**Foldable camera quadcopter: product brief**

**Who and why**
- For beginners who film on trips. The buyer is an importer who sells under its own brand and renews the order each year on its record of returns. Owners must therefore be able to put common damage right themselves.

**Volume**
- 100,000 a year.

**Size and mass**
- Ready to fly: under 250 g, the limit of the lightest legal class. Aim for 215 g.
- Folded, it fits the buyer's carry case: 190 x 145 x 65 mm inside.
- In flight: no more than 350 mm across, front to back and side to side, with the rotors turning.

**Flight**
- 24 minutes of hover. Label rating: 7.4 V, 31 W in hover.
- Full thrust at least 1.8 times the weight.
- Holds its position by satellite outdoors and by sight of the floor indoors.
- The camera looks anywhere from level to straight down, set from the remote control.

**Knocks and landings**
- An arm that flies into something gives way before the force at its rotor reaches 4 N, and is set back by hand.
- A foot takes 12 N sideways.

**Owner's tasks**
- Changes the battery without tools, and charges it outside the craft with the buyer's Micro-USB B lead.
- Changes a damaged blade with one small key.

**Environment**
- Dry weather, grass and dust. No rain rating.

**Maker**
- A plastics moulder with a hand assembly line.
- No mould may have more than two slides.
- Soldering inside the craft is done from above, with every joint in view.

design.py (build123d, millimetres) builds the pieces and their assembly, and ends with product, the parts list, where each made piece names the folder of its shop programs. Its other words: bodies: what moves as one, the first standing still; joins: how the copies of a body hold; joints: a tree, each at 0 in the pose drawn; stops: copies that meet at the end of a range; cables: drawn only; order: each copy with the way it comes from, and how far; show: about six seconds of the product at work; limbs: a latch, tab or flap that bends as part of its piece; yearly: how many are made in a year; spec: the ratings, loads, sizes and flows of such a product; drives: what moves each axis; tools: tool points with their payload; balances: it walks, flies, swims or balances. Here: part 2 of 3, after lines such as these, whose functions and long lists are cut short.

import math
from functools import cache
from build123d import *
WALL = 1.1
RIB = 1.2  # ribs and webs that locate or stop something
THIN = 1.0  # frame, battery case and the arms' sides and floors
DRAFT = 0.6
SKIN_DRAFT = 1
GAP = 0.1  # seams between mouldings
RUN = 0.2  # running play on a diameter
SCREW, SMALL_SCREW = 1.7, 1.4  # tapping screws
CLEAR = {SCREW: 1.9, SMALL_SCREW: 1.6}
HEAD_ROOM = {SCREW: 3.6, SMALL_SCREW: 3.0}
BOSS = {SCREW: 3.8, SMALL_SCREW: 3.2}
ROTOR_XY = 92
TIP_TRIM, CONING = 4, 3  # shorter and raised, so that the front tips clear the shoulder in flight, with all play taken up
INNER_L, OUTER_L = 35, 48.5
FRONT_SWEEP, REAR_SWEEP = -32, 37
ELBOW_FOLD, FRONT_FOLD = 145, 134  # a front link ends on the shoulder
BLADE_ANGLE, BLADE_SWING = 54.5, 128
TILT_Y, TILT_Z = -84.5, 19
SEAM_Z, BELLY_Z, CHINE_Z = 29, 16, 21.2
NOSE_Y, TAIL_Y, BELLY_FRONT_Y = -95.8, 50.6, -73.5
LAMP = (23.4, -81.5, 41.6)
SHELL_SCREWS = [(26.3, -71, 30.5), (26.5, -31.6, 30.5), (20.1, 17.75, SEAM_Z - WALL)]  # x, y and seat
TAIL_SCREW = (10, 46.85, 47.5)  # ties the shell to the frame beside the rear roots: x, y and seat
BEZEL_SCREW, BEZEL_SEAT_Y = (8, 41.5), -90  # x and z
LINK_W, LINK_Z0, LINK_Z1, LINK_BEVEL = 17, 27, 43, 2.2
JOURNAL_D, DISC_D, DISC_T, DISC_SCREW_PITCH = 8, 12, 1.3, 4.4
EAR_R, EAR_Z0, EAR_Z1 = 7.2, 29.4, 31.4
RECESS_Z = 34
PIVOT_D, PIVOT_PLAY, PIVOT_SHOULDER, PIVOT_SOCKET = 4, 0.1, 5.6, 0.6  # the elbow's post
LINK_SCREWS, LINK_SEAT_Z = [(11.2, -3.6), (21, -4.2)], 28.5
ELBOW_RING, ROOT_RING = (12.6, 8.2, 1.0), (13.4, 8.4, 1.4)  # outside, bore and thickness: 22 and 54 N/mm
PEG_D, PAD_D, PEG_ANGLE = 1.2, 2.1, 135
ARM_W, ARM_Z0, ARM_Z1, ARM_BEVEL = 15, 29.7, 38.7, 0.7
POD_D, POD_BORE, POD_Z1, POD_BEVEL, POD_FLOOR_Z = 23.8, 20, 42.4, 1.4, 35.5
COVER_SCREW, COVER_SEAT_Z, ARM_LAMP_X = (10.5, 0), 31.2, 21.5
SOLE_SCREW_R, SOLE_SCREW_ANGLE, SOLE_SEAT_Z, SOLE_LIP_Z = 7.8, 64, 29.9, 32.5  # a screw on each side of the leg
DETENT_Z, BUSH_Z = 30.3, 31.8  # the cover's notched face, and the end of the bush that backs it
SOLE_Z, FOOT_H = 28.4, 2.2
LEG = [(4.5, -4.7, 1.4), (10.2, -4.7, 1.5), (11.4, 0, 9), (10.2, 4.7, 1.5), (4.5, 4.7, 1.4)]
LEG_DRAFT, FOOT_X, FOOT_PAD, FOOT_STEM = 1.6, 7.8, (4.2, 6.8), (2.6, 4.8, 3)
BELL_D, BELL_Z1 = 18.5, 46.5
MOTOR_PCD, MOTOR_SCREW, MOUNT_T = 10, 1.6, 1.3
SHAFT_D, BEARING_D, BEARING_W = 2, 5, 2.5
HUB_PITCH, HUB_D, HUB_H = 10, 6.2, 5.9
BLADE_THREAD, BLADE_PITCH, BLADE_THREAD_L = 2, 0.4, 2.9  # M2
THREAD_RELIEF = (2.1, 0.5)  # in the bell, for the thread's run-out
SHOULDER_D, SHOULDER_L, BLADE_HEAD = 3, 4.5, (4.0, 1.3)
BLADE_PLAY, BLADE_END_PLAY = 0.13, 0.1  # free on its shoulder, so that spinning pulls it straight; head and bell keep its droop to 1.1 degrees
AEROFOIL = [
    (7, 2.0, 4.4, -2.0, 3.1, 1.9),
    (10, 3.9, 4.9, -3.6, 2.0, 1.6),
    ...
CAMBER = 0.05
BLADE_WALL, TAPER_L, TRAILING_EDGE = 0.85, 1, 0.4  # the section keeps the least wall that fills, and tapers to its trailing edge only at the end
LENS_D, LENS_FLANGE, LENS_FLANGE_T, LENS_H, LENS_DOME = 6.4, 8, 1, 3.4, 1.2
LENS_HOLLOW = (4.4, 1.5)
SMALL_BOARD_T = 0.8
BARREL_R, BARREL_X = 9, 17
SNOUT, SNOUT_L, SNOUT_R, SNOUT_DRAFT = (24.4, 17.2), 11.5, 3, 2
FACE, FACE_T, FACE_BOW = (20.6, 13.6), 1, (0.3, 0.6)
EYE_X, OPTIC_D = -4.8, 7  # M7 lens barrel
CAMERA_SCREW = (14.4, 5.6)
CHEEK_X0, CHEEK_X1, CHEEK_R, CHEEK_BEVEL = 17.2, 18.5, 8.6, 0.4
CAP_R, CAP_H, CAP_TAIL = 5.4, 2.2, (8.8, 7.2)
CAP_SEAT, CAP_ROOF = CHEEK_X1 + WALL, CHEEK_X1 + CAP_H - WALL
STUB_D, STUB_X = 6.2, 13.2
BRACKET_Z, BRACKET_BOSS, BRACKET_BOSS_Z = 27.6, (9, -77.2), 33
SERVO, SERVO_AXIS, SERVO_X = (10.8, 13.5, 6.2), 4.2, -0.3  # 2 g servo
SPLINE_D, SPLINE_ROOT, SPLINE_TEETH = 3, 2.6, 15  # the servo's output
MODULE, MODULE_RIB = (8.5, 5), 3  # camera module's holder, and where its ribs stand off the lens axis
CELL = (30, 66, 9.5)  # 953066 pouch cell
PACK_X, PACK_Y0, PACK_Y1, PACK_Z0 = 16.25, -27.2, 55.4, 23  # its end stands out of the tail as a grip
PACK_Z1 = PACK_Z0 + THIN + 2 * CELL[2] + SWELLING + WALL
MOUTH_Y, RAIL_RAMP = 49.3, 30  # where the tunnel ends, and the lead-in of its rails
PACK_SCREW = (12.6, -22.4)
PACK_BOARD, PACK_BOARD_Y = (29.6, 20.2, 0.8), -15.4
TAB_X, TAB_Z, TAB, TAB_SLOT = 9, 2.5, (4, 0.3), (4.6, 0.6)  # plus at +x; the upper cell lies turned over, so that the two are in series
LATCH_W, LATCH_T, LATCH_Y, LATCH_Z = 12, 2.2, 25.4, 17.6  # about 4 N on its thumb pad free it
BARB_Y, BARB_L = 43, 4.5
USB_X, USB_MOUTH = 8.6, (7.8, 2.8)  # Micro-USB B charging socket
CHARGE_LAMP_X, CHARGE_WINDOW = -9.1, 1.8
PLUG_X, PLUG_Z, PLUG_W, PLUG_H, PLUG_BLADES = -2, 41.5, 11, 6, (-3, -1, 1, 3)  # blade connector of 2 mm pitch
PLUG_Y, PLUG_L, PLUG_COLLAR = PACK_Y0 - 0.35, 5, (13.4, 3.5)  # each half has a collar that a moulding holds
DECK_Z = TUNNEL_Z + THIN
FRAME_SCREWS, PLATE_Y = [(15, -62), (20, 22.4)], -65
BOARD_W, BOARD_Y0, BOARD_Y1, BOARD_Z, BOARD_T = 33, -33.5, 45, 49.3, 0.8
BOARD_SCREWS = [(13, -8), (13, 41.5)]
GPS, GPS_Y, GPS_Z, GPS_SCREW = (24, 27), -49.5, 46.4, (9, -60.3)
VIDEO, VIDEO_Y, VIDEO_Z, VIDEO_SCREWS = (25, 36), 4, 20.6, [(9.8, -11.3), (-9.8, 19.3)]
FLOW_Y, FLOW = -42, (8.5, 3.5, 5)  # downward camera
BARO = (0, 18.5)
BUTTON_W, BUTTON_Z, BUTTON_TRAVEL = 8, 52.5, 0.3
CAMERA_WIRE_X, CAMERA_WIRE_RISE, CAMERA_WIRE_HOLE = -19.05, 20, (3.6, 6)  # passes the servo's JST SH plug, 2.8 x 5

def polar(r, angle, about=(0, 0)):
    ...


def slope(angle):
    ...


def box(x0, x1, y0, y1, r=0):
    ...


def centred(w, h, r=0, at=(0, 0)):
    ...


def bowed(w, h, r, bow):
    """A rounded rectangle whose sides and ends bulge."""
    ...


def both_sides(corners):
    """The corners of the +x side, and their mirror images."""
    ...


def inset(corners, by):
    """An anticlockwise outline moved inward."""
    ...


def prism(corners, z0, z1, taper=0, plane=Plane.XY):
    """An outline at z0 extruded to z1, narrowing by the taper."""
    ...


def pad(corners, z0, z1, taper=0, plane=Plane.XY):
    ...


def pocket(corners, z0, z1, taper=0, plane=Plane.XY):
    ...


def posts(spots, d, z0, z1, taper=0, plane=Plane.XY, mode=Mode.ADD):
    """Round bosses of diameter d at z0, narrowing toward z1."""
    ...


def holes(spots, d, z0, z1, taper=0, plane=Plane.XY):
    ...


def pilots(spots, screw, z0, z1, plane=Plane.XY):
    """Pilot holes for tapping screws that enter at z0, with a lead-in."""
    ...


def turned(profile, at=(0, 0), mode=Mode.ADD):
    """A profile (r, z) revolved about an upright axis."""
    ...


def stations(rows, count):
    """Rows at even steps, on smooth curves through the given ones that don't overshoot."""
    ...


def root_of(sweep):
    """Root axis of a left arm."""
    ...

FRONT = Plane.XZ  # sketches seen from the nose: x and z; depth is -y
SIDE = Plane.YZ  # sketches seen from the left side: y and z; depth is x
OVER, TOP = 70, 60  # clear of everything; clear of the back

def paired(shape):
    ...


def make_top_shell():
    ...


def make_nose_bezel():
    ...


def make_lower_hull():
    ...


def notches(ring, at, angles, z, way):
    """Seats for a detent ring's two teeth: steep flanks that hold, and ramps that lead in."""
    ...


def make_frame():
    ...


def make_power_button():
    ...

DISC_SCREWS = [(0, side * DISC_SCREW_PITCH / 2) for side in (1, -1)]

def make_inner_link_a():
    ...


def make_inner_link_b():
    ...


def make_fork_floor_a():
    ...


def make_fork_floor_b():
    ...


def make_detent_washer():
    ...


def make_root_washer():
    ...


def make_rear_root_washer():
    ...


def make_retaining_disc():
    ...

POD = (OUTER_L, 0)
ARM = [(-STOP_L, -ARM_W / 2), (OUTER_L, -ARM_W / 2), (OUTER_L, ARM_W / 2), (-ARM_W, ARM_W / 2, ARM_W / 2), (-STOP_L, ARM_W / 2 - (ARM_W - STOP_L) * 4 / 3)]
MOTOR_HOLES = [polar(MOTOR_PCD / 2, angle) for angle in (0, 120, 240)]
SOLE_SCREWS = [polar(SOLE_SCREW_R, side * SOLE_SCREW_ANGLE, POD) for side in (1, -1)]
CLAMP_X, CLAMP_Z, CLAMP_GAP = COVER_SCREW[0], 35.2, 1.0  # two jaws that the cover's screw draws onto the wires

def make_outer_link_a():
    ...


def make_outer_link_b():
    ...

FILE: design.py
@cache
def make_leg_cover_a():
    top, sole_r, pip = ARM_Z0 + THIN, POD_D / 2 - 0.3, PEG_ANGLE - 90
    leg = [(OUTER_L + x, y, r) for x, y, r in LEG]
    lip_d, flank, step = POD_D - 2 * THIN - RUN, LEG[-1][1], ELBOW_RING[0] / 2 + 0.8
    with BuildPart() as part:
        pad(inset(ARM, THIN + GAP), ARM_Z0, top)
        pocket(box(OUTER_L - 7, OVER, -ARM_W, ARM_W), ARM_Z0, top)
        turned([(0, SOLE_Z), (sole_r - 0.1, SOLE_Z), (sole_r + 0.1, SOLE_Z + 0.5), (sole_r + 0.1, ARM_Z0), (0, ARM_Z0)], POD)
        pad(leg, SOLE_Z, FOOT_H, LEG_DRAFT)
        # Leg cored from above, and the foot's socket
        pocket([(x, y, r + 0.6) for x, y, r in inset(leg, THIN)], ARM_Z0, FOOT_H + FOOT_STEM[2] + 0.2 + THIN, LEG_DRAFT)
        pocket(centred(*FOOT_STEM[:2], 0.5, (OUTER_L + FOOT_X, 0)), FOOT_H, FOOT_H + FOOT_STEM[2] + 0.2, DRAFT)
        # The sole's lip enters the pod, and ribs carry the leg's flanks to it and to the two screws
        with BuildPart():
            posts([POD], lip_d, ARM_Z0, SOLE_LIP_Z, DRAFT)
            holes([POD], lip_d - 2 * WALL, ARM_Z0, SOLE_LIP_Z, -DRAFT)
            pad(box(OUTER_L + LEG[0][0], OUTER_L + lip_d / 2 - 1.6, -flank - RUN, flank + RUN), ARM_Z0, SOLE_LIP_Z, DRAFT)
            pocket(box(OUTER_L, OVER, THIN - flank - 0.05, flank - THIN + 0.05), ARM_Z0, SOLE_LIP_Z, -DRAFT)
            pocket([(0, 0), polar(ARM_W, -135, POD), POD, polar(ARM_W, 135, POD)], ARM_Z0, SOLE_LIP_Z, -DRAFT)
        # Screw seats, wire clamp and lamp
        for spots, seat, face in (([COVER_SCREW], COVER_SEAT_Z, ARM_Z0), (SOLE_SCREWS, SOLE_SEAT_Z, SOLE_Z)):
            posts(spots, HEAD_ROOM[SCREW] + 2, ARM_Z0, seat + THIN)
            holes(spots, HEAD_ROOM[SCREW], face, seat)
            holes(spots, CLEAR[SCREW], seat, seat + THIN)
        pad(box(CLAMP_X - THIN / 2, CLAMP_X + THIN / 2, 2.3, ARM_W / 2 - THIN - 0.3), CLAMP_Z - CLAMP_GAP / 2, top, -SKIN_DRAFT)
        holes([(ARM_LAMP_X, 0)], LENS_D + GAP, ARM_Z0, top)
        # The root end is stepped over the detent ring, and notched for open, folded in front and folded at the rear
        add(prism(inset(ARM, THIN + GAP), top, BUSH_Z) & prism(box(-ARM_W, step + THIN, -ARM_W, ARM_W), top, BUSH_Z))
        pocket(box(-ARM_W, step, -ARM_W, ARM_W), ARM_Z0, DETENT_Z)
        holes([(0, 0)], PIVOT_D + RUN, ARM_Z0, BUSH_Z)
        notches(ELBOW_RING, (0, 0), (pip, pip - FRONT_FOLD, pip - ELBOW_FOLD), DETENT_Z, 1)
    return part.part


def make_leg_cover_b():
    with BuildPart() as part:
        add(make_leg_cover_a().mirror(Plane.XZ))
    return part.part


def make_foot():
    with BuildPart() as part:
        pad(centred(*FOOT_PAD, 0.8), FOOT_H, 0, 3)
        pad(centred(FOOT_STEM[0] - GAP, FOOT_STEM[1] - GAP, 0.45), FOOT_H, FOOT_H + FOOT_STEM[2], DRAFT)
        chamfer(part.edges().group_by(Axis.Z)[-1], 0.3)
    return part.part


def make_lamp_lens():
    r = LENS_D / 2
    with BuildPart() as part:
        with BuildSketch(Plane.XZ):
            with BuildLine():
                Polyline((0, LENS_H), (0, 0), (LENS_FLANGE / 2, 0), (LENS_FLANGE / 2, LENS_FLANGE_T), (r, LENS_FLANGE_T), (r, LENS_H - LENS_DOME))
                TangentArc((0, LENS_H), (r, LENS_H - LENS_DOME), tangent=(1, 0))
            make_face()
        revolve(axis=Axis.Z)
        holes([(0, 0)], LENS_HOLLOW[0], 0, LENS_HOLLOW[1], SKIN_DRAFT)
    return part.part


@cache
def make_blade_a():
    """Blade of a clockwise rotor, about its pivot; z = 0 is the top of the bell."""
    sections = []
    for radius, lead_y, lead_z, trail_y, trail_z, thick in stations(AEROFOIL, 19):
        lead_z, trail_z = (z + (radius - AEROFOIL[0][0]) * slope(CONING) for z in (lead_z, trail_z))
        chord = math.hypot(lead_y - trail_y, lead_z - trail_z)
        upright = chord / (lead_y - trail_y)
        point = lambda f, depth: Vector(-lead_y - (trail_y - lead_y) * f, lead_z + (trail_z - lead_z) * f + 4 * CAMBER * chord * f * (1 - f) + upright * depth / 2)
        body = 1 - TAPER_L / chord
        skin_at = lambda t: point(body * t * t, math.copysign(BLADE_WALL * (1 - (1 - abs(t)) ** 4) + (thick - BLADE_WALL) * math.sin(math.pi * t) ** 2, t))
        steps = [k / 5 for k in range(-5, 6)]  # from the taper, round the nose and back
        with BuildSketch(SIDE.offset(radius - HUB_PITCH / 2)) as section:
            with BuildLine():
                add(Edge.make_spline([skin_at(t) for t in steps], parameters=steps))
                Polyline(skin_at(1), point(1, TRAILING_EDGE), point(1, -TRAILING_EDGE), skin_at(-1))
            make_face()
        sections.append(section.sketch)
    with BuildPart() as part:
        loft(sections)
        middle = (AEROFOIL[0][2] + AEROFOIL[0][4]) / 2
        turned([(0, BLADE_END_PLAY / 2), (HUB_D / 2 - 0.05, BLADE_END_PLAY / 2), (HUB_D / 2, middle), (HUB_D / 2 - 0.03, HUB_H - 0.2), (HUB_D / 2 - 0.2, HUB_H), (0, HUB_H)])
        holes([(0, 0)], SHOULDER_D + BLADE_PLAY, 0, HUB_H)
        holes([(0, 0)], BLADE_HEAD[0] + 0.3, SHOULDER_L - BLADE_END_PLAY / 2, HUB_H)
    return part.part


def make_blade_b():
    with BuildPart() as part:
        add(make_blade_a().mirror(Plane.XZ))
    return part.part


BLADE_SCREW_SOCKET = (1.5, 0.9)  # hexagon key size and depth


def blade_screw_profile(thread_d):
    """Shoulder screw; z = 0 is the shoulder that bears on the bell."""
    r, top = BLADE_HEAD[0] / 2, SHOULDER_L + BLADE_HEAD[1]
    return [(0, -BLADE_THREAD_L), (thread_d / 2 - 0.2, -BLADE_THREAD_L), (thread_d / 2, 0.2 - BLADE_THREAD_L), (thread_d / 2, 0), (SHOULDER_D / 2, 0), (SHOULDER_D / 2, SHOULDER_L), (r, SHOULDER_L), (r, top - 0.3), (r - 0.3, top), (0, top)]


def make_blade_screw():
    with BuildPart() as part:
        turned(blade_screw_profile(BLADE_THREAD))
        with BuildSketch(Plane.XY.offset(SHOULDER_L + BLADE_HEAD[1])):
            RegularPolygon(BLADE_SCREW_SOCKET[0] / 2, 6, major_radius=False)
        extrude(amount=-BLADE_SCREW_SOCKET[1], mode=Mode.SUBTRACT)
    return part.part


# ================================================================ camera, about its tilt axis

CAMERA_SCREWS = both_sides([CAMERA_SCREW])
CAMERA_SEAT = 2  # depth of the screws' seats ahead of the split


def barrel(way, depth=0):
    """Half of the camera's barrel: way is 1 for the front, -1 for the back."""
    with BuildPart() as part:
        pad(centred(2 * (BARREL_X - depth), 3 * BARREL_R), 0, way * 2 * BARREL_R, SKIN_DRAFT, FRONT)
        Cylinder(BARREL_R - depth, 3 * BARREL_X, rotation=(0, 90, 0), mode=Mode.INTERSECT)
    return part.part


def make_camera_front():
    ledge, bevel = SNOUT_L - FACE_T - WALL, 0.9
    snout = bowed(*SNOUT, SNOUT_R, FACE_BOW)
    with BuildPart() as part:
        add(barrel(1))
        pad(snout, 0, SNOUT_L - bevel, SNOUT_DRAFT, FRONT)
        pad(inset(snout, (SNOUT_L - bevel) * slope(SNOUT_DRAFT)), SNOUT_L - bevel, SNOUT_L, 40, FRONT)
        add(barrel(1, WALL), mode=Mode.SUBTRACT)
        pocket(inset(snout, WALL), 0, ledge, SNOUT_DRAFT, FRONT)
        pocket(inset(bowed(*FACE, 1.8, FACE_BOW), -GAP), SNOUT_L - FACE_T, SNOUT_L, plane=FRONT)
        holes([(EYE_X, 0)], OPTIC_D + RUN, ledge, SNOUT_L, plane=FRONT)
        # Ribs that hold the servo, and that square the camera module near its corners
        with BuildPart():
            snug = MODULE[0] / 2 + (ledge - 2) * slope(0.5)
            for side in (1, -1):
                for x, half in (*((SERVO_X + along, SERVO[2] / 2 + 0.14) for along in (3, SERVO[0] - 3)), *((EYE_X + way * MODULE_RIB, snug) for way in (1, -1))):
                    pad(box(x - RIB / 2, x + RIB / 2, *sorted((side * half, side * SNOUT[1] / 2))), 2, ledge, -0.5, FRONT)
                pad(box(-SNOUT[0] / 2, EYE_X - snug, side * MODULE_RIB - RIB / 2, side * MODULE_RIB + RIB / 2), 6, ledge, -0.5, FRONT)
            add(prism(inset(snout, WALL / 2), 0, ledge, SNOUT_DRAFT, FRONT), mode=Mode.INTERSECT)
        # Screw wells
        with BuildPart():
            posts(CAMERA_SCREWS, HEAD_ROOM[SMALL_SCREW] + 2, 0, BARREL_R, -DRAFT, FRONT)
            add(barrel(1, THIN / 2), mode=Mode.INTERSECT)
        holes(CAMERA_SCREWS, HEAD_ROOM[SMALL_SCREW], CAMERA_SEAT, BARREL_R, -DRAFT, FRONT)
        holes(CAMERA_SCREWS, CLEAR[SMALL_SCREW], 0, CAMERA_SEAT, plane=FRONT)
        for side in (1, -1):
            holes([(0, 0)], STUB_D + RUN, side * (STUB_X - 0.2), side * (BARREL_X + 1), plane=SIDE)
    return part.part


MODULE_BACK = SNOUT_L - FACE_T - WALL - MODULE[1]  # ahead of the tilt axis


def make_camera_back():
    with BuildPart() as part:
        add(barrel(-1))
        add(barrel(-1, WALL), mode=Mode.SUBTRACT)
        # Bosses, the servo's cradle and the post behind the camera module
        with BuildPart():
            posts(CAMERA_SCREWS, BOSS[SMALL_SCREW] + 0.6, 0, -BARREL_R, -DRAFT, FRONT)
            for x in (SERVO_X + 3, SERVO_X + SERVO[0] - 3):
                pad(centred(THIN, 2 * BARREL_R, at=(x, 0)), 0, -BARREL_R, -0.5, FRONT)
            pocket(box(SERVO_X, SERVO_X + SERVO[0], -SERVO[2] / 2 - 0.05, SERVO[2] / 2 + 0.05), -SERVO_AXIS - 0.05, 0, -0.5, FRONT)
            add(barrel(-1, THIN / 2), mode=Mode.INTERSECT)
        posts([(EYE_X, -2.6)], 2, MODULE_BACK, -BARREL_R + WALL - GAP, -DRAFT, FRONT)
        pilots(CAMERA_SCREWS, SMALL_SCREW, 0, -4, FRONT)
        for side in (1, -1):
            holes([(0, 0)], STUB_D + RUN, side * (STUB_X - 0.2), side * (BARREL_X + 1), plane=SIDE)
    return part.part


def make_camera_face():
    with BuildPart() as part:
        pad(bowed(*FACE, 1.8, FACE_BOW), 0, FACE_T)
        holes([(EYE_X, 0)], OPTIC_D + RUN, 0, FACE_T)
    return part.part


def tangent_tail(r, tail, tail_r):
    """Corners of a disc with a round tail, whose flanks are tangent to both."""
    reach, way = math.hypot(*tail), math.degrees(math.atan2(tail[1], tail[0]))
    spread = math.degrees(math.acos((r - tail_r) / reach))
    disc = [(*polar(r / math.cos(math.radians(90 - spread / 2)), way + 180 + side * (90 - spread / 2)), r) for side in (-1, 1)]
    tip = [(*polar(tail_r / math.cos(math.radians(spread / 2)), way + side * spread / 2, tail), tail_r) for side in (-1, 1)]
    return [*disc, *tip]


def make_camera_bracket():
    z0, y0, y1 = BRACKET_Z - TILT_Z, 3.5, BELLY_FRONT_Y - TILT_Y - 0.2
    bosses, top = both_sides([(BRACKET_BOSS[0], BRACKET_BOSS[1] - TILT_Y)]), BRACKET_BOSS_Z - TILT_Z
    with BuildPart() as part:
        for side in (1, -1):
            posts([(0, 0)], 2 * CHEEK_R, side * BARREL_X, side * (CHEEK_X1 - CHEEK_BEVEL), plane=SIDE)
            posts([(0, 0)], 2 * CHEEK_R, side * (CHEEK_X1 - CHEEK_BEVEL), side * CHEEK_X1, 60, SIDE)
            pad([polar(CHEEK_R - GAP, -25), (y1, 3.5, 2), (y1, z0 + THIN), (y0 - 2, z0 + THIN, 1), polar(CHEEK_R - GAP, 100)], side * BARREL_X, side * CHEEK_X1, plane=SIDE)
        pocket(centred(2 * CHEEK_X0 + RUN, OVER), -CHEEK_R, top, DRAFT)
        pad(box(-CHEEK_X0, CHEEK_X0, y0, y1), z0, z0 + THIN)
        for side in (1, -1):
            r = BOSS[SMALL_SCREW] / 2
            pad([(CAP_TAIL[0] - r, CAP_TAIL[1] - r, r), (CAP_TAIL[0] + r, CAP_TAIL[1] - r, r), (CAP_TAIL[0] + r, z0 + GAP), (CAP_TAIL[0] - r, z0 + GAP)], side * (CHEEK_X0 + RUN), side * (CHEEK_X0 - 2.8), plane=SIDE)
            holes([(0, 0)], STUB_D + GAP, side * BARREL_X, side * CHEEK_X1, plane=SIDE)
            pilots([CAP_TAIL], SMALL_SCREW, side * CHEEK_X1, side * (CHEEK_X0 - 2.8), SIDE)
        posts(bosses, BOSS[SCREW], z0 + THIN, top, DRAFT)
        pilots(bosses, SCREW, top, z0)
    return part.part


def trunnion_cap(side):
    """The cover on a cheek, with the stub that the camera turns on."""
    shape, x0, x1 = tangent_tail(CAP_R, CAP_TAIL, 2), side * CHEEK_X1, side * (CHEEK_X1 + CAP_H)
    with BuildPart() as part:
        pad(shape, x0, x1, 8, SIDE)
        holes([(0, 0)], 2 * (CAP_R - WALL), x0, side * CAP_ROOF, 8, SIDE)
        posts([(0, 0)], STUB_D, side * CAP_ROOF, side * (STUB_X + 0.3), 0.5, SIDE)
        posts([(0, 0)], STUB_D - 0.11, side * (STUB_X + 0.3), side * STUB_X, 45, SIDE)
        holes([CAP_TAIL], HEAD_ROOM[SMALL_SCREW] + 1.4, side * CAP_SEAT, x1, plane=SIDE)
        holes([CAP_TAIL], CLEAR[SMALL_SCREW], x0, x1, plane=SIDE)
    return part.part


def spline_section(play=0):
    """The servo's toothed output."""
    pitch = 360 / SPLINE_TEETH
    return [polar((d + play) / 2, pitch * (k + share)) for k in range(SPLINE_TEETH) for d, share in ((SPLINE_ROOT, -0.38), (SPLINE_D, -0.12), (SPLINE_D, 0.12), (SPLINE_ROOT, 0.38))]


def make_drive_cap():
    with BuildPart() as part:
        add(trunnion_cap(1))
        pocket(spline_section(0.02), STUB_X, STUB_X + 3, plane=SIDE)
        holes([(0, 0)], SPLINE_ROOT - RUN, STUB_X + 3, CAP_ROOF, 0.5, SIDE)
        holes([(0, 0)], SPLINE_D + 0.5, STUB_X, STUB_X + 0.5, 45, SIDE)
    return part.part


def make_cable_cap():
    with BuildPart() as part:
        add(trunnion_cap(-1))
        holes([(0, 0)], STUB_D - 2, -STUB_X, -CAP_ROOF, 0.5, SIDE)
        pocket(box(0, 3.6, -1.2, 1.2), -STUB_X, -CAP_ROOF, 0.5, SIDE.rotated((CAMERA_WIRE_RISE, 0, 0)))
        pocket(box(4, 14, -1.1, 1.1), -CHEEK_X1, -CAP_ROOF, plane=SIDE.rotated((CAMERA_WIRE_RISE, 0, 0)))
    return part.part


# ================================================================ battery pack

PACK_FLOOR, LID_Z, LID_SEAT = PACK_Z0 + THIN, PACK_Z1 - WALL, PACK_Z1 - 1.3
PACK_END, PACK_NOSE = PACK_Y1 + 1.3, 0.6
PACK = [(-PACK_X, PACK_Y0, 1.8), (PACK_X, PACK_Y0, 1.8), (PACK_X, PACK_Y1 + THIN), (-PACK_X, PACK_Y1 + THIN)]
TONGUES, TONGUE_W = (-8, 8), 5
CELL_Y, PACK_BOARD_Z = PACK_Y1 - RUN - CELL[1] / 2, PACK_FLOOR + PACK_BOARD[1] / 2
PORT = (PLUG_X - PLUG_W / 2 - GAP, PLUG_X + PLUG_W / 2 + GAP)
GRIP_RIBS = (52, 54.2)


def make_battery_tray():
    cap_x, screws, screw_y = PACK_X + 0.8, both_sides([PACK_SCREW]), PACK_SCREW[1]
    rib_z, reach, lean = LID_SEAT - THIN - 0.3, THIN / 2, (PACK_END - LATCH_Y) * slope(0.5)
    with BuildPart() as part:
        pad(PACK, PACK_Z0, LID_Z, -0.5)
        pad([(PACK_Y1 + 0.4, PACK_Z0), (PACK_END, PACK_Z0), (PACK_END, PACK_Z1 + WALL), (PACK_Y1 + 0.15, PACK_Z1 + WALL), (PACK_Y1 + GAP, LID_Z)], -cap_x, cap_x, plane=SIDE)
        pocket(inset(PACK, THIN), PACK_FLOOR, DECK_Z, -0.5)
        pocket([(PACK_Y0 - 1, PACK_Z0 - 1), (PACK_Y0 + PACK_NOSE + 1, PACK_Z0 - 1), (PACK_Y0 - 1, PACK_Z0 + PACK_NOSE + 1)], -OVER, OVER, plane=SIDE)
        # The grip's ribs, the skirts that close the tunnel's mouth, and windows for the lid's tongues
        for y in GRIP_RIBS:
            add(paired(prism(box(PACK_X - GAP, cap_x - 0.2, y - 0.4, y + 0.4), PACK_Z0, LID_Z - GAP, -0.5)))
        add(paired(prism(box(LATCH_W / 2 + 1.5, PACK_X - RUN, MOUTH_Y + 0.4, MOUTH_Y + 1.5), PACK_Z0, LATCH_Z, DRAFT)))
        for x in TONGUES:
            pocket(box(x - TONGUE_W / 2 - GAP, x + TONGUE_W / 2 + GAP, LID_Z - 0.05, PACK_Z1 + 0.05), -PACK_Y1, -PACK_END, plane=FRONT)
        # Latch, under the closed floor: its barb drops into a window in the belly, and a thumb that grips the pack's end lifts it, until the floor stops it
        pad(box(-LATCH_W, LATCH_W, LATCH_Y - LATCH_T, LATCH_Y - GAP), PACK_Z0, LATCH_Z + LATCH_T, DRAFT)
        barb = [(BARB_Y - BARB_L, LATCH_Z), (BARB_Y - 1.6, BELLY_Z + GAP), (BARB_Y, BELLY_Z + GAP), (BARB_Y, LATCH_Z)]
        thumb = [(PACK_END - 2.2, LATCH_Z), (PACK_END - 1.2, LATCH_Z - 0.8), (PACK_END, LATCH_Z - 0.8)]
        throat = [(PACK_END, LATCH_Z + LATCH_T - lean), (LATCH_Y, LATCH_Z + LATCH_T, 0.8), (LATCH_Y, PACK_Z0 - lean, 0.8), (PACK_END, PACK_Z0)]
        pad([(LATCH_Y - LATCH_T - GAP, PACK_Z0), (LATCH_Y - LATCH_T + GAP, LATCH_Z, 1), *barb, *thumb, *throat], -LATCH_W / 2, LATCH_W / 2, plane=SIDE)
        # Front: a cross wall and the front wall hold the socket's collar between them; screw posts; slots for the board
        pocket(box(-OVER, OVER, PACK_Y0 - 1, PACK_Y0 + 1.7), LID_SEAT - THIN - GAP, PACK_Z1)
        posts(screws, BOSS[SMALL_SCREW] - 0.2, LID_SEAT - THIN, PACK_FLOOR, -0.5)
        pad(box(reach - PACK_X, PACK_X - reach, screw_y - 0.45, screw_y + 0.45), rib_z, PACK_FLOOR, -0.5)
        pocket(box(*PORT, PACK_Y0 - 1, screw_y + 1), PLUG_Z - PLUG_H / 2 - 0.05, PACK_Z1, -SKIN_DRAFT)
        pocket(box(PORT[0] + 0.5, PORT[1] - 0.5, screw_y - 1, screw_y + 1), PACK_FLOOR + 2, PACK_Z1, -SKIN_DRAFT)
        pilots(screws, SMALL_SCREW, LID_SEAT - THIN, LID_SEAT - 6)
        for y in (PACK_BOARD_Y - 0.65, PACK_BOARD_Y + PACK_BOARD[2] + 0.65):
            add(paired(prism(centred(1.8, THIN, at=(PACK_X - 1.3, y)), PACK_FLOOR + 8, PACK_FLOOR - 0.5, -0.5)))
    return part.part


def make_battery_lid():
    x, y0, screws = PACK_X + 0.18, PACK_Y0 - 0.18, both_sides([PACK_SCREW])
    plan = [(-x, y0, 2), (x, y0, 2), (x, PACK_Y1), (-x, PACK_Y1)]
    with BuildPart() as part:
        # The skirt round the nose, and the plate with its tongues
        pad(plan, LID_SEAT - THIN, LID_Z)
        pocket(inset(plan, THIN), LID_SEAT - THIN, LID_Z)
        pocket(box(-OVER, OVER, PACK_Y0 + 1.7 - GAP / 2, OVER), LID_SEAT - THIN, LID_Z)
        pocket(box(PORT[0] - RUN, PORT[1] + RUN, y0 - 1, 0), LID_SEAT - THIN, LID_Z)
        pad(plan, LID_Z, PACK_Z1)
        for at in TONGUES:
            pad(box(at - TONGUE_W / 2, at + TONGUE_W / 2, PACK_Y1 - 1, PACK_Y1 + 1.2), LID_Z, PACK_Z1)
        pocket([(y0 - 1, PACK_Z1 - PACK_NOSE / 2 - slope(RAIL_RAMP)), (y0 + PACK_NOSE / 2 / slope(RAIL_RAMP) + 1, PACK_Z1 + slope(RAIL_RAMP)), (y0 - 1, PACK_Z1 + 1)], -OVER, OVER, plane=SIDE)
        pad(centred(2 * x - 8, 0.9, 0.4, (0, GRIP_RIBS[0])), PACK_Z1, PACK_Z1 + 0.5)
        posts(screws, HEAD_ROOM[SMALL_SCREW] + 2, LID_SEAT - THIN, LID_Z)
        holes(screws, HEAD_ROOM[SMALL_SCREW], LID_SEAT, PACK_Z1)
        holes(screws, CLEAR[SMALL_SCREW], LID_SEAT - THIN, LID_SEAT)
        # The charging socket's mouth, and the window over the charge lamp
        pocket(centred(*USB_MOUTH, 1.2, (USB_X, PACK_BOARD_Y - 1.2)), LID_Z, PACK_Z1)
        holes([(CHARGE_LAMP_X, PACK_BOARD_Y - 0.6)], CHARGE_WINDOW, LID_Z, PACK_Z1)
    return part.part


CELL_PAD, PAD_CORNER = (11, 17, 5), 1.5
BARO_PAD, BARO_WINDOW, BARO_WINDOW_CORNER = (11, 10, 2), (5, 4), 0.5


def make_cell_pad():  # between the cells' sealed ends and their board
    with BuildPart() as part:
        pad(centred(*CELL_PAD[:2], PAD_CORNER), 0, CELL_PAD[2])
    return part.part


def make_barometer_collar():  # taped on both faces; the sensor stands free in its window
    with BuildPart() as part:
        pad(centred(*BARO_PAD[:2], PAD_CORNER), 0, BARO_PAD[2])
        pocket(centred(*BARO_WINDOW, BARO_WINDOW_CORNER), 0, BARO_PAD[2])
    return part.part


def make_barometer_foam():  # open cells without tape, which the sensor breathes through
    with BuildPart() as part:
        pad(centred(*BARO_PAD[:2], PAD_CORNER), 0, BARO_PAD[2])
    return part.part


# ================================================================ circuit boards

BOARD_L, BOARD_Y, BOARD_R, BOARD_HOLE = BOARD_Y1 - BOARD_Y0, (BOARD_Y0 + BOARD_Y1) / 2, 2, CLEAR[SMALL_SCREW]
TAB_ROWS = [PACK_FLOOR + CELL[2] - PACK_BOARD_Z + side * (CELL[2] / 2 - TAB_Z) for side in (-1, 1)]


def make_main_board():
    with BuildPart() as part:
        pad(centred(BOARD_W, BOARD_L, BOARD_R, (0, BOARD_Y)), 0, BOARD_T)
        holes(both_sides(BOARD_SCREWS), BOARD_HOLE, 0, BOARD_T)
    return part.part


def make_battery_board():
    with BuildPart() as part:
        pad(centred(*PACK_BOARD[:2], 1), 0, PACK_BOARD[2])
        with BuildSketch(), Locations(*both_sides([(TAB_X, y) for y in TAB_ROWS])):
            SlotOverall(*TAB_SLOT)
        extrude(amount=PACK_BOARD[2], mode=Mode.SUBTRACT)
    return part.part


def make_light_board():
    with BuildPart() as part:
        posts([(0, 0)], LENS_FLANGE, 0, SMALL_BOARD_T)
    return part.part


# ================================================================ bought parts

BASE_T, TUBE_D, CORE_Z, CORE_H, CORE_R, TEETH, TOOTH_W, POLES = 1.8, 6.4, 3.6, 3, 7.5, 9, 1.5, 12

BEARING_Z, MOTOR_H, CAP_T, RING_T = (0.7, 4.9), BELL_Z1 - POD_FLOOR_Z, BLADE_THREAD_L, 0.6
STAR_R, STAR_Z = 5, 2.45  # the ring that joins the coils
HUBS = both_sides([(HUB_PITCH / 2, 0)])


def make_motor_stator():
    with BuildPart() as part:
        posts([(0, 0)], TUBE_D, 0, BEARING_Z[1] + BEARING_W)
        with BuildSketch():
            Circle(TUBE_D / 2 + 0.6)
            with PolarLocations(MOTOR_PCD / 2 - 1.2, len(MOTOR_HOLES)):
                SlotOverall(6.6, 4)
        extrude(amount=BASE_T)
        with BuildSketch(Plane.XY.offset(CORE_Z)):
            Circle(CORE_R)
            Circle(CORE_R - 0.6, mode=Mode.SUBTRACT)
            with PolarLocations(CORE_R, TEETH, 180 / TEETH):
                Rectangle(2, 1, mode=Mode.SUBTRACT)
            with PolarLocations(CORE_R - 2.4, TEETH):
                Rectangle(4, TOOTH_W)
            Circle(TUBE_D / 2 + 0.9)
        extrude(amount=CORE_H)
        holes([(0, 0)], BEARING_D - 1, 0, MOTOR_H)
        holes([(0, 0)], BEARING_D, 0, BEARING_Z[0] + BEARING_W)
        holes([(0, 0)], BEARING_D, BEARING_Z[1], MOTOR_H)
        holes(MOTOR_HOLES, MOTOR_SCREW, 0, BASE_T)
    return part.part


def make_motor_winding():
    inner, outer, thick = 4.3, 6.6, 0.75
    with BuildPart() as part:
        with BuildSketch(SIDE.offset(inner)):
            with Locations((0, CORE_Z + CORE_H / 2)):
                RectangleRounded(TOOTH_W + 2 * thick, CORE_H + 2 * thick, 0.7)
                Rectangle(TOOTH_W, CORE_H, mode=Mode.SUBTRACT)
        coil = extrude(amount=outer - inner, mode=Mode.PRIVATE)
        with PolarLocations(0, TEETH):
            add(coil)
        turned(box(STAR_R - 0.4, STAR_R + 0.4, STAR_Z, CORE_Z - thick + 0.3))
    return part.part


def make_motor_bearing():
    with BuildPart() as part:
        turned(box(SHAFT_D / 2, BEARING_D / 2, 0, BEARING_W))
        for z in (0, BEARING_W - 0.15):
            turned(box(SHAFT_D / 2 + 0.45, BEARING_D / 2 - 0.4, z, z + 0.15), mode=Mode.SUBTRACT)
    return part.part


def make_motor_bell():
    r, shaft, cap, upper = BELL_D / 2, SHAFT_D / 2 - 0.02, MOTOR_H - CAP_T, BEARING_Z[1] + BEARING_W + 0.05
    with BuildPart() as part:
        clip = [(0, -0.3), (shaft, -0.3), (shaft, 0.25), (1.7, 0.25), (1.7, BEARING_Z[0] - 0.05), (shaft, BEARING_Z[0] - 0.05)]
        turned([*clip, (shaft, upper), (1.4, upper), (1.4, cap), (r - RING_T, cap), (r - RING_T, CORE_Z - 0.7), (r, CORE_Z - 0.7), (r, MOTOR_H - 0.2), (r - 0.2, MOTOR_H), (0, MOTOR_H)])
        holes(HUBS, BLADE_THREAD, cap, MOTOR_H)
        holes(HUBS, THREAD_RELIEF[0], MOTOR_H - THREAD_RELIEF[1], MOTOR_H)
        holes([(0, side * 6) for side in (1, -1)], 1.4, cap, MOTOR_H)
    return part.part


def make_motor_magnets():
    back_r = BELL_D / 2 - RING_T
    with BuildPart() as part:
        with BuildSketch(Plane.XY.offset(CORE_Z - 0.4)):
            Circle(back_r)
            Circle(CORE_R + 0.25, mode=Mode.SUBTRACT)
            with PolarLocations(back_r - 0.7, POLES):
                Rectangle(1, 0.7, mode=Mode.SUBTRACT)
        extrude(amount=CORE_H + 0.8)
    return part.part


def make_servo_case():
    with BuildPart() as part:
        pad(box(SERVO_AXIS - SERVO[1], SERVO_AXIS, -SERVO[2] / 2, SERVO[2] / 2, 0.5), SERVO_X, SERVO_X + SERVO[0], plane=SIDE)
        posts([(0, 0)], SERVO[2] - RUN, SERVO_X + SERVO[0], STUB_X - RUN, plane=SIDE)
        holes([(0, 0)], SPLINE_D + 0.66, STUB_X - 3, STUB_X, plane=SIDE)
    return part.part


def make_servo_output():
    with BuildPart() as part:
        posts([(0, 0)], SPLINE_D + 0.6, STUB_X - 2.95, STUB_X, plane=SIDE)
        pad(spline_section(), STUB_X, STUB_X + 2.8, plane=SIDE)
    return part.part


GLASS_D, GLASS_Y = 5.2, SNOUT_L - 1.1


def make_camera_module():
    with BuildPart() as part:
        pad(centred(MODULE[0], MODULE[0], 0.5, (EYE_X, 0)), MODULE_BACK, MODULE_BACK + MODULE[1], plane=FRONT)
        posts([(EYE_X, 0)], OPTIC_D, MODULE_BACK + MODULE[1], SNOUT_L, plane=FRONT)
        holes([(EYE_X, 0)], GLASS_D, GLASS_Y, SNOUT_L, plane=FRONT)
        holes([(EYE_X, 0)], GLASS_D + 1, SNOUT_L, SNOUT_L - 0.5, 45, FRONT)
    return part.part


def make_camera_glass():
    with BuildPart() as part:
        with BuildSketch(Plane.XZ):
            with BuildLine():
                Polyline((0, 1), (0, 0), (GLASS_D / 2, 0), (GLASS_D / 2, 0.3))
                TangentArc((0, 1), (GLASS_D / 2, 0.3), tangent=(1, 0))
            make_face()
        revolve(axis=Axis.Z)
    return part.part


def make_flow_camera():
    with BuildPart() as part:
        pad(centred(FLOW[0], FLOW[0], 0.5), 0, FLOW[1])
        posts([(0, 0)], FLOW[2], 0, -WALL + RUN)
    return part.part


PATCH, PATCH_Y = (18, 4), 1.2


def make_gps_receiver():
    with BuildPart() as part:
        pad(centred(*GPS, 1.5), 0, SMALL_BOARD_T)
        pad(centred(16, 16, 0.5), 0, -2.2)  # shield can
        pad(centred(3, 3, at=(0, -GPS[1] / 2 + 2.5)), SMALL_BOARD_T, SMALL_BOARD_T + 0.9)  # compass
        holes(both_sides([(GPS_SCREW[0], GPS_SCREW[1] - GPS_Y)]), CLEAR[SCREW], 0, SMALL_BOARD_T)
    return part.part


def make_gps_patch():
    with BuildPart() as part:
        pad(centred(PATCH[0], PATCH[0], 2, (0, PATCH_Y)), SMALL_BOARD_T, SMALL_BOARD_T + PATCH[1])
        posts([(0, PATCH_Y + 1.5)], 2.5, SMALL_BOARD_T + PATCH[1], SMALL_BOARD_T + PATCH[1] + 0.4)
    return part.part


def make_video_board():
    with BuildPart() as part:
        pad(centred(*VIDEO, 1.5), 0, SMALL_BOARD_T)
        pad(centred(13, 12, 0.5, (0, 7)), 0, -2.2)  # radio's shield can
        pad(centred(9, 9, at=(0, -6)), 0, -1)  # encoder
        for x, w in ((-7, 7), (2, 7)):
            pad(centred(w, 3, at=(x, -VIDEO[1] / 2 + 1.5)), 0, -1.6)  # cameras' sockets
        holes([(x, y - VIDEO_Y) for x, y in VIDEO_SCREWS], CLEAR[SMALL_SCREW], 0, SMALL_BOARD_T)
    return part.part


BLADE_CONTACT, SOCKET_Y = (0.5, 3, 4.5), PLUG_Y + 0.25  # the pack meets the frame before the two faces touch


def make_battery_plug():
    with BuildPart() as part:
        pad(box(-PLUG_W / 2, PLUG_W / 2, -PLUG_L, 0), -PLUG_H / 2, BOARD_Z - PLUG_Z)
        pad(centred(*PLUG_COLLAR, at=(0, PLUG_COLLAR[1] / 2 - PLUG_L)), -PLUG_H / 2, PLUG_H / 2)
        for x in PLUG_BLADES:
            pad(centred(*BLADE_CONTACT[:2], at=(x, 0)), 0, 0.6 - BLADE_CONTACT[2], plane=FRONT)
            pad(centred(*BLADE_CONTACT[:2], at=(x, 0)), 0.6 - BLADE_CONTACT[2], -BLADE_CONTACT[2], 15, FRONT)
    return part.part


def make_battery_socket():  # sprung contacts behind funnelled slots
    slot = (BLADE_CONTACT[0] + 0.04, BLADE_CONTACT[1] + 0.6)
    with BuildPart() as part:
        pad(box(-PLUG_W / 2, PLUG_W / 2, 0, PACK_BOARD_Y - SOCKET_Y), -PLUG_H / 2, PLUG_H / 2)
        pad(box(-PLUG_COLLAR[0] / 2, PLUG_COLLAR[0] / 2, THIN + 0.05, PACK_SCREW[1] - SOCKET_Y - 0.55), -PLUG_H / 2, PLUG_H / 2)
        for x in PLUG_BLADES:
            pocket(centred(*slot, at=(x, 0)), 0, -BLADE_CONTACT[2] - 0.5, plane=FRONT)
            pocket(centred(slot[0] + 1, slot[1] + 1, at=(x, 0)), 0, -0.9, 30, FRONT)
    return part.part


def make_cell():  # its tabs pass through the board's slots, and are soldered on the open face
    with BuildPart() as part:
        pad(centred(CELL[0], CELL[2], 1.2), -CELL[1] / 2, CELL[1] / 2, plane=FRONT)
        for x in (-TAB_X, TAB_X):
            pad(centred(*TAB, at=(x, TAB_Z)), CELL[1] / 2, CELL_Y - PACK_BOARD_Y + 1.2, plane=FRONT)
    return part.part


SWITCH, PLUNGER = (4.6, 3, 1.8), (1.8, 0.9)


def make_switch_body():
    with BuildPart() as part:
        pad(box(-SWITCH[0] / 2, SWITCH[0] / 2, -SWITCH[1], 0), 0, SWITCH[2])
        pocket(centred(PLUNGER[0] + GAP, PLUNGER[1] + GAP, at=(0, SWITCH[2] / 2)), 0, 1 + BUTTON_TRAVEL, plane=FRONT)
    return part.part


def make_switch_plunger():
    with BuildPart() as part:
        pad(centred(*PLUNGER, at=(0, SWITCH[2] / 2)), -1.5, 1, plane=FRONT)
    return part.part


def pan_screw(d, length, head_d, head_h, point):
    """Pan head screw with a cross recess; its head bears on z = 0."""
    with BuildPart() as part:
        turned([(0, -length), (d / 2 - point[0], -length), (d / 2, point[1] - length), (d / 2, 0), (head_d / 2, 0), (head_d / 2, 0.55 * head_h), (0.34 * head_d, head_h), (0, head_h)])
        for size in ((0.55 * head_d, 0.14 * head_d), (0.14 * head_d, 0.55 * head_d)):
            pocket(centred(*size), head_h, 0.45 * head_h)
    return part.part


def make_screw(length):
    return pan_screw(SCREW, length, 3.2, 1.41, (0.7, 1.36))


def make_small_screw(length):
    return pan_screw(SMALL_SCREW, length, 2.7, 1.16, (0.55, 1.12))


def make_motor_screw():  # ISO 7045
    return pan_screw(MOTOR_SCREW, 3, 3.2, 1.3, (0.2, 0.2))


# ================================================================ places


class Arm:
    """One arm: the frames of its links, and the names of its copies."""

    def __init__(self, number, name, side, sweep):
        self.number, self.name, self.side, self.front = number, name, side, sweep < 0
        self.hand = 1 if (side > 0) == self.front else -1
        x, y = root_of(sweep)
        self.root = Location((side * x, y, 0), sweep if side > 0 else 180 - sweep)
        self.elbow = self.root * Pos(INNER_L, 0, 0)
        self.motor = self.elbow * Pos(OUTER_L, 0, POD_FLOOR_Z)
        self.rotor = Location((side * ROTOR_XY, math.copysign(ROTOR_XY, sweep), POD_FLOOR_Z), self.hand * BLADE_ANGLE)
        self.hubs = [self.rotor * Rot(0, 0, half) * Pos(HUB_PITCH / 2, 0, MOTOR_H) for half in (0, 180)]
        self.lamp = self.elbow * Pos(ARM_LAMP_X, 0, ARM_Z0 + THIN + LENS_FLANGE_T) * DOWN

    def handed(self, piece):
        return f"{piece} {'A' if self.hand > 0 else 'B'}-{(self.number + 1) % 2 + 1}"

    def own(self, piece, each=1, first=0):
        """This arm's copies of a piece that all arms have."""
        return [f"{piece}-{first + (self.number - 1) * each + k + 1}" for k in range(each)]

    def blades(self):
        return [f"Blade {'A' if self.hand > 0 else 'B'}-{(self.number + 1) % 2 * 2 + k}" for k in (1, 2)]

    def screws(self, frame, spots, z):
        return [frame * Pos(x, self.hand * y, z) * DOWN for x, y in spots]


DOWN, FORWARD = Rot(180, 0, 0), Rot(90, 0, 0)
ARMS = [Arm(1, "front left", 1, FRONT_SWEEP), Arm(2, "rear right", -1, REAR_SWEEP), Arm(3, "front right", -1, FRONT_SWEEP), Arm(4, "rear left", 1, REAR_SWEEP)]
ARMS_A, ARMS_B = ARMS[:2], ARMS[2:]
TILT = Pos(0, TILT_Y, TILT_Z)
NOSE_LAMPS = [Pos(x, LAMP[1] + WALL + LENS_FLANGE_T, z) * FORWARD for x, z in both_sides([LAMP[::2]])]
BOARD_TOP = BOARD_Z + BOARD_T

if __name__ == "__main__":
    inner_a, inner_b, floor_a, floor_b = make_inner_link_a(), make_inner_link_b(), make_fork_floor_a(), make_fork_floor_b()
    outer_a, outer_b, cover_a, cover_b = make_outer_link_a(), make_outer_link_b(), make_leg_cover_a(), make_leg_cover_b()
    washer, root_washer, rear_root_washer = make_detent_washer(), make_root_washer(), make_rear_root_washer()
    disc, foot = make_retaining_disc(), make_foot()
    stator, winding, bearing, bell, magnets = make_motor_stator(), make_motor_winding(), make_motor_bearing(), make_motor_bell(), make_motor_magnets()
    blade_a, blade_b, blade_screw = make_blade_a(), make_blade_b(), make_blade_screw()
    lens, light, cell = make_lamp_lens(), make_light_board(), make_cell()
    long_screw, screw, small_screw, board_screw = make_screw(6), make_screw(5), make_small_screw(5), make_small_screw(4)
    motor_screw = make_motor_screw()
    lamps = [a.lamp for a in ARMS] + NOSE_LAMPS
    assembly = Compound(children=[
        Location() * make_lower_hull(),  # Hull-1
        Location() * make_top_shell(),  # Top shell-1
        Location() * make_frame(),  # Frame-1
        Location() * make_nose_bezel(),  # Nose bezel-1
        Location() * make_power_button(),  # Power button-1
        *[a.root * inner_a for a in ARMS_A],  # Inner link A
        *[a.root * inner_b for a in ARMS_B],  # Inner link B
        *[a.root * floor_a for a in ARMS_A],  # Fork floor A
        *[a.root * floor_b for a in ARMS_B],  # Fork floor B
        *[a.elbow * outer_a for a in ARMS_A],  # Outer link A
        *[a.elbow * outer_b for a in ARMS_B],  # Outer link B
        *[a.elbow * cover_a for a in ARMS_A],  # Leg cover A
        *[a.elbow * cover_b for a in ARMS_B],  # Leg cover B
        *[a.elbow * Pos(OUTER_L + FOOT_X, 0, 0) * foot for a in ARMS],  # Foot
        *[a.elbow * Pos(0, 0, LINK_Z0 + THIN) * Rot(0, 0, 45 - 45 * a.hand) * washer for a in ARMS],  # Detent washer
        *[a.root * Pos(0, 0, RECESS_Z) * Rot(0, 0, 45 + 45 * a.hand) * DOWN * root_washer for a in ARMS if a.front],  # Root washer
        *[a.root * Pos(0, 0, RECESS_Z) * Rot(0, 0, 45 + 45 * a.hand) * DOWN * rear_root_washer for a in ARMS if not a.front],  # Rear root washer
        *[a.root * Pos(0, 0, EAR_Z0 - 0.02) * disc for a in ARMS],  # Retaining disc
        *[a.motor * stator for a in ARMS],  # Motor stator
        *[a.motor * winding for a in ARMS],  # Motor winding
        *[a.motor * Pos(0, 0, z) * bearing for a in ARMS for z in BEARING_Z],  # Motor bearing
        *[a.rotor * bell for a in ARMS],  # Motor bell
        *[a.rotor * magnets for a in ARMS],  # Motor magnets
        *[hub * blade_a for a in ARMS_A for hub in a.hubs],  # Blade A
        *[hub * blade_b for a in ARMS_B for hub in a.hubs],  # Blade B
        *[hub * blade_screw for a in ARMS for hub in a.hubs],  # Blade screw
        *[place * lens for place in lamps],  # Lamp lens
        *[place * Pos(0, 0, -SMALL_BOARD_T) * light for place in lamps],  # Light board
        TILT * make_camera_bracket(),  # Camera bracket-1
        TILT * make_drive_cap(),  # Drive cap-1
        TILT * make_cable_cap(),  # Cable cap-1
        TILT * make_camera_front(),  # Camera front-1
        TILT * make_camera_back(),  # Camera back-1
        TILT * Pos(0, FACE_T - SNOUT_L, 0) * FORWARD * make_camera_face(),  # Camera face-1
        TILT * make_camera_module(),  # Camera module-1
        TILT * Pos(EYE_X, -GLASS_Y, 0) * FORWARD * make_camera_glass(),  # Camera glass-1
        TILT * make_servo_case(),  # Servo case-1
        TILT * make_servo_output(),  # Servo output-1
        Pos(0, 0, BOARD_Z) * make_main_board(),  # Main board-1
        Pos(*BARO, BOARD_TOP) * make_barometer_collar(),  # Barometer collar-1
        Pos(*BARO, BOARD_TOP + BARO_PAD[2]) * make_barometer_foam(),  # Barometer foam-1
        Pos(PLUG_X, PLUG_Y, PLUG_Z) * make_battery_plug(),  # Battery plug-1
        Pos(0, BOARD_Y1, BOARD_TOP) * make_switch_body(),  # Switch body-1
        Pos(0, BOARD_Y1, BOARD_TOP) * make_switch_plunger(),  # Switch plunger-1
        Pos(0, GPS_Y, GPS_Z) * make_gps_receiver(),  # GPS receiver-1
        Pos(0, GPS_Y, GPS_Z) * make_gps_patch(),  # GPS patch-1
        Pos(0, VIDEO_Y, VIDEO_Z) * make_video_board(),  # Video board-1
        Pos(0, FLOW_Y, BELLY_Z + WALL) * make_flow_camera(),  # Flow camera-1
        Location() * make_battery_tray(),  # Battery tray-1
        Location() * make_battery_lid(),  # Battery lid-1
        *[Pos(0, CELL_Y, PACK_FLOOR + (k + 0.5) * CELL[2]) * Rot(0, 180 * k, 0) * cell for k in (0, 1)],  # Cell
        Pos(0, PACK_BOARD_Y + PACK_BOARD[2] + CELL_PAD[2], PACK_FLOOR + CELL[2]) * FORWARD * make_cell_pad(),  # Cell pad-1
        Pos(0, PACK_BOARD_Y + PACK_BOARD[2], PACK_BOARD_Z) * FORWARD * make_battery_board(),  # Battery board-1
        Pos(PLUG_X, SOCKET_Y, PLUG_Z) * make_battery_socket(),  # Battery socket-1
        *[place * long_screw for a in ARMS for place in a.screws(a.root, LINK_SCREWS, LINK_SEAT_Z)],  # Long screw
        *[Pos(*spot) * DOWN * long_screw for spot in both_sides(SHELL_SCREWS)],  # Long screw
        *[Pos(*spot, EAR_Z1) * long_screw for spot in both_sides(FRAME_SCREWS)],  # Long screw
        *[a.elbow * Pos(0, 0, LINK_SEAT_Z) * DOWN * long_screw for a in ARMS],  # Long screw
        *[place * screw for a in ARMS for place in a.screws(a.elbow, [COVER_SCREW], COVER_SEAT_Z) + a.screws(a.elbow, SOLE_SCREWS, SOLE_SEAT_Z)],  # Screw
        *[Pos(*spot, BRACKET_BOSS_Z + WALL) * screw for spot in both_sides([BRACKET_BOSS])],  # Screw
        *[Pos(*spot, GPS_Z + SMALL_BOARD_T) * screw for spot in both_sides([GPS_SCREW])],  # Screw
        *[Pos(*spot, BOARD_TOP) * board_screw for spot in both_sides(BOARD_SCREWS)],  # Board screw
        *[place * small_screw for a in ARMS for place in a.screws(a.root, DISC_SCREWS, EAR_Z0 - 0.02 - DISC_T)],  # Small screw
        *[TILT * Pos(x, -CAMERA_SEAT, z) * FORWARD * small_screw for x, z in CAMERA_SCREWS],  # Small screw
        *[TILT * Pos(side * CAP_SEAT, *CAP_TAIL) * Rot(0, side * 90, 0) * small_screw for side in (1, -1)],  # Small screw
        *[Pos(*spot, LID_SEAT) * small_screw for spot in both_sides([PACK_SCREW])],  # Small screw
        *[Pos(*spot, VIDEO_Z + SMALL_BOARD_T) * board_screw for spot in VIDEO_SCREWS],  # Board screw
        *[Pos(*spot) * DOWN * small_screw for spot in both_sides([TAIL_SCREW])],  # Small screw
        *[Pos(x, BEZEL_SEAT_Y, z) * Rot(-90, 0, 0) * board_screw for x, z in both_sides([BEZEL_SCREW])],  # Board screw
        *[place * motor_screw for a in ARMS for place in a.screws(a.motor, MOTOR_HOLES, -MOUNT_T)],  # Motor screw
    ])


# ================================================================ product


def at(place, x=0, y=0, z=0):
    return [round(v, 3) for v in (place * Pos(x, y, z)).position]


def copies(piece, first, last):
    return [f"{piece}-{k}" for k in range(first, last + 1)]


def made(name, material, finish, **more):
    return {name: {"folder": name.lower().replace(" ", "_"), "material": material, "finish": finish, **more}}


def bought(name, unit, finish, grams, **more):
    return {name: {"bought": unit, "finish": finish, "grams": grams, **more}}


def tapped(d, pitch, spots, z0, z1):
    return [{"male": False, "d": d, "pitch": pitch, "from": [x, y, z0], "to": [x, y, z1]} for x, y in spots]


ORANGE, BLACK = "#ff7a1c plastic", "black plastic"
MOTOR = "brushless outrunner motor 1503 2200 KV 7.4 V 4 A"
SERVO_UNIT = "micro servo 2 g 5 V, 250:1 with potentiometer"
CAMERA_UNIT = "camera module 3.3 V with M7 lens"
GPS_UNIT = "GPS and compass module 5 V with 18 mm patch antenna"
SWITCH_UNIT = "side-push tactile switch 12 V 50 mA"
UP, BELOW, AHEAD, BEHIND = [0, 0, 1], [0, 0, -1], [0, -1, 0], [0, 1, 0]

pieces = {}
for name in ("Hull", "Top shell", "Frame", "Nose bezel", "Power button", "Battery tray", "Battery lid"):
    pieces |= made(name, "ABS", ORANGE)
for name in ("Inner link", "Fork floor", "Outer link", "Leg cover"):
    pieces |= made(name + " A", "ABS", ORANGE) | made(name + " B", "ABS", ORANGE)
for name in ("Camera bracket", "Drive cap", "Cable cap", "Camera front", "Camera back"):
    pieces |= made(name, "ABS", BLACK)
for name in ("Main board", "Battery board", "Light board"):
    pieces |= made(name, "FR4", "green")
pieces |= {
    **made("Blade A", "PA6-GF30", "#333335 plastic"),
    **made("Blade B", "PA6-GF30", "#333335 plastic"),
    **made("Blade screw", "bolt steel 23MnB4", "blackened steel", threads=[{"male": True, "d": BLADE_THREAD, "pitch": BLADE_PITCH, "from": [0, 0, 0], "to": [0, 0, -BLADE_THREAD_L]}]),
    **made("Foot", "TPE", "black rubber"),
    **made("Detent washer", "acetal (POM)", "white plastic", flexible=True),
    **made("Root washer", "acetal (POM)", "white plastic", flexible=True),
    **made("Rear root washer", "acetal (POM)", BLACK, flexible=True),
    **made("Retaining disc", "acetal (POM)", "white plastic"),
    **made("Lamp lens", "PC", "white plastic"),
    **made("Camera face", "PC", BLACK),
    **made("Cell pad", "foam", "dark grey foam"),
    **made("Barometer collar", "foam", "dark grey foam"),
    **made("Barometer foam", "foam", "dark grey foam"),
    **bought("Motor stator", MOTOR, "steel", 3.2, threads=tapped(MOTOR_SCREW, 0.35, MOTOR_HOLES, 0, BASE_T)),
    **bought("Motor winding", MOTOR, "copper", 1.2),
    **bought("Motor bearing", MOTOR, "steel", 0.2),
    **bought("Motor bell", MOTOR, "aluminium", 3.0, threads=tapped(BLADE_THREAD, BLADE_PITCH, HUBS, MOTOR_H - THREAD_RELIEF[1], MOTOR_H - CAP_T)),
    **bought("Motor magnets", MOTOR, "nickel", 1.2),
    **bought("Servo case", SERVO_UNIT, "blue plastic", 1.8),
    **bought("Servo output", SERVO_UNIT, "white plastic", 0.1),
    **bought("Camera module", CAMERA_UNIT, BLACK, 0.9),
    **bought("Camera glass", CAMERA_UNIT, "#5b4f9e plastic", 0.1),
    **bought("Flow camera", "optical flow camera module 3.3 V", BLACK, 0.5),
    **bought("GPS receiver", GPS_UNIT, "#1d3f7a plastic", 2, material="FR4"),
    **bought("GPS patch", GPS_UNIT, "#d2b48c plastic", 4.5),
    **bought("Video board", "5 GHz Wi-Fi video transmitter circuit board 5 V 1.5 W", "#1d3f7a plastic", 3.5, material="FR4"),
    **bought("Battery plug", "4-blade battery plug, 2 mm pitch, 20 A", BLACK, 0.9),
    **bought("Battery socket", "4-blade battery socket, 2 mm pitch, 20 A", BLACK, 0.8),
    **bought("Cell", "lithium polymer pouch cell 953066, 3.7 V 2200 mAh 15C", "aluminium", 33),
    **bought("Switch body", SWITCH_UNIT, "steel", 0.05),
    **bought("Switch plunger", SWITCH_UNIT, BLACK, 0.01),
    "Long screw": {"bought": "TAPPING 1.7x6"},
    "Screw": {"bought": "TAPPING 1.7x5"},
    "Board screw": {"bought": "TAPPING 1.4x4"},
    "Small screw": {"bought": "TAPPING 1.4x5", "finish": "blackened steel"},
    "Motor screw": {"bought": "ISO7045 M1.6x3"},
}

LATCH_LIFT = 5  # degrees
bodies = {
    "body": ["Hull-1"],
    "camera": ["Camera front-1", "Camera back-1", "Camera face-1", "Camera module-1", "Camera glass-1", "Servo case-1", *copies("Small screw", 9, 10)],
    "battery": ["Battery tray-1", "Battery lid-1", "Cell-1", "Cell-2", "Cell pad-1", "Battery board-1", "Battery socket-1", *copies("Small screw", 13, 14)],
    "button": ["Power button-1", "Switch plunger-1"],
}
# Blade screws, which the owner changes, and motor screws, which clamp ABS, are locked by a dry nylon patch; what is glued to a cell or a board is held by double-sided tape
joins = [
    ["Camera face-1", "Camera front-1", "glue"],
    ["Flow camera-1", "Hull-1", "glue"],
    ["Camera module-1", "Camera front-1", "glue"],
    ["Barometer collar-1", "Main board-1", "glue"],
    ["Barometer foam-1", "Barometer collar-1", "glue"],
    ["Battery plug-1", "Main board-1", "solder"],
    ["Switch body-1", "Main board-1", "solder"],
    ["Battery socket-1", "Battery board-1", "solder"],
    ["Cell-1", "Battery board-1", "solder"],
    ["Cell-2", "Battery board-1", "solder"],
    ["Cell-1", "Cell-2", "glue"],
    ["Cell-1", "Battery tray-1", "glue"],
    ["Cell pad-1", "Battery board-1", "glue"],
    *[[f"Light board-{k}", f"Lamp lens-{k}", "glue"] for k in range(1, 7)],
    *[[f"Lamp lens-{k}", "Nose bezel-1", "glue"] for k in (5, 6)],
]
joints = [
    {"name": "tilt", "type": "hinge", "on": "body", "moves": "camera", "at": at(TILT), "axis": [1, 0, 0], "range": [0, 90]},
    {"name": "battery", "type": "slide", "on": "body", "moves": "battery", "at": [0, 0, PLUG_Z], "axis": BEHIND, "range": [0, 80], "comes_out": True, "after": {"latch": LATCH_LIFT}},
    {"name": "button", "type": "slide", "on": "body", "moves": "button", "at": [0, TAIL_Y, BOARD_TOP + SWITCH[2] / 2], "axis": AHEAD, "range": [0, BUTTON_TRAVEL]},
]
drives = [{"joint": "tilt", "by": ["Servo output-1", "Servo case-1"], "rated": 0.015, "peak": 0.025, "speed": 30}]
stops, order = [], []
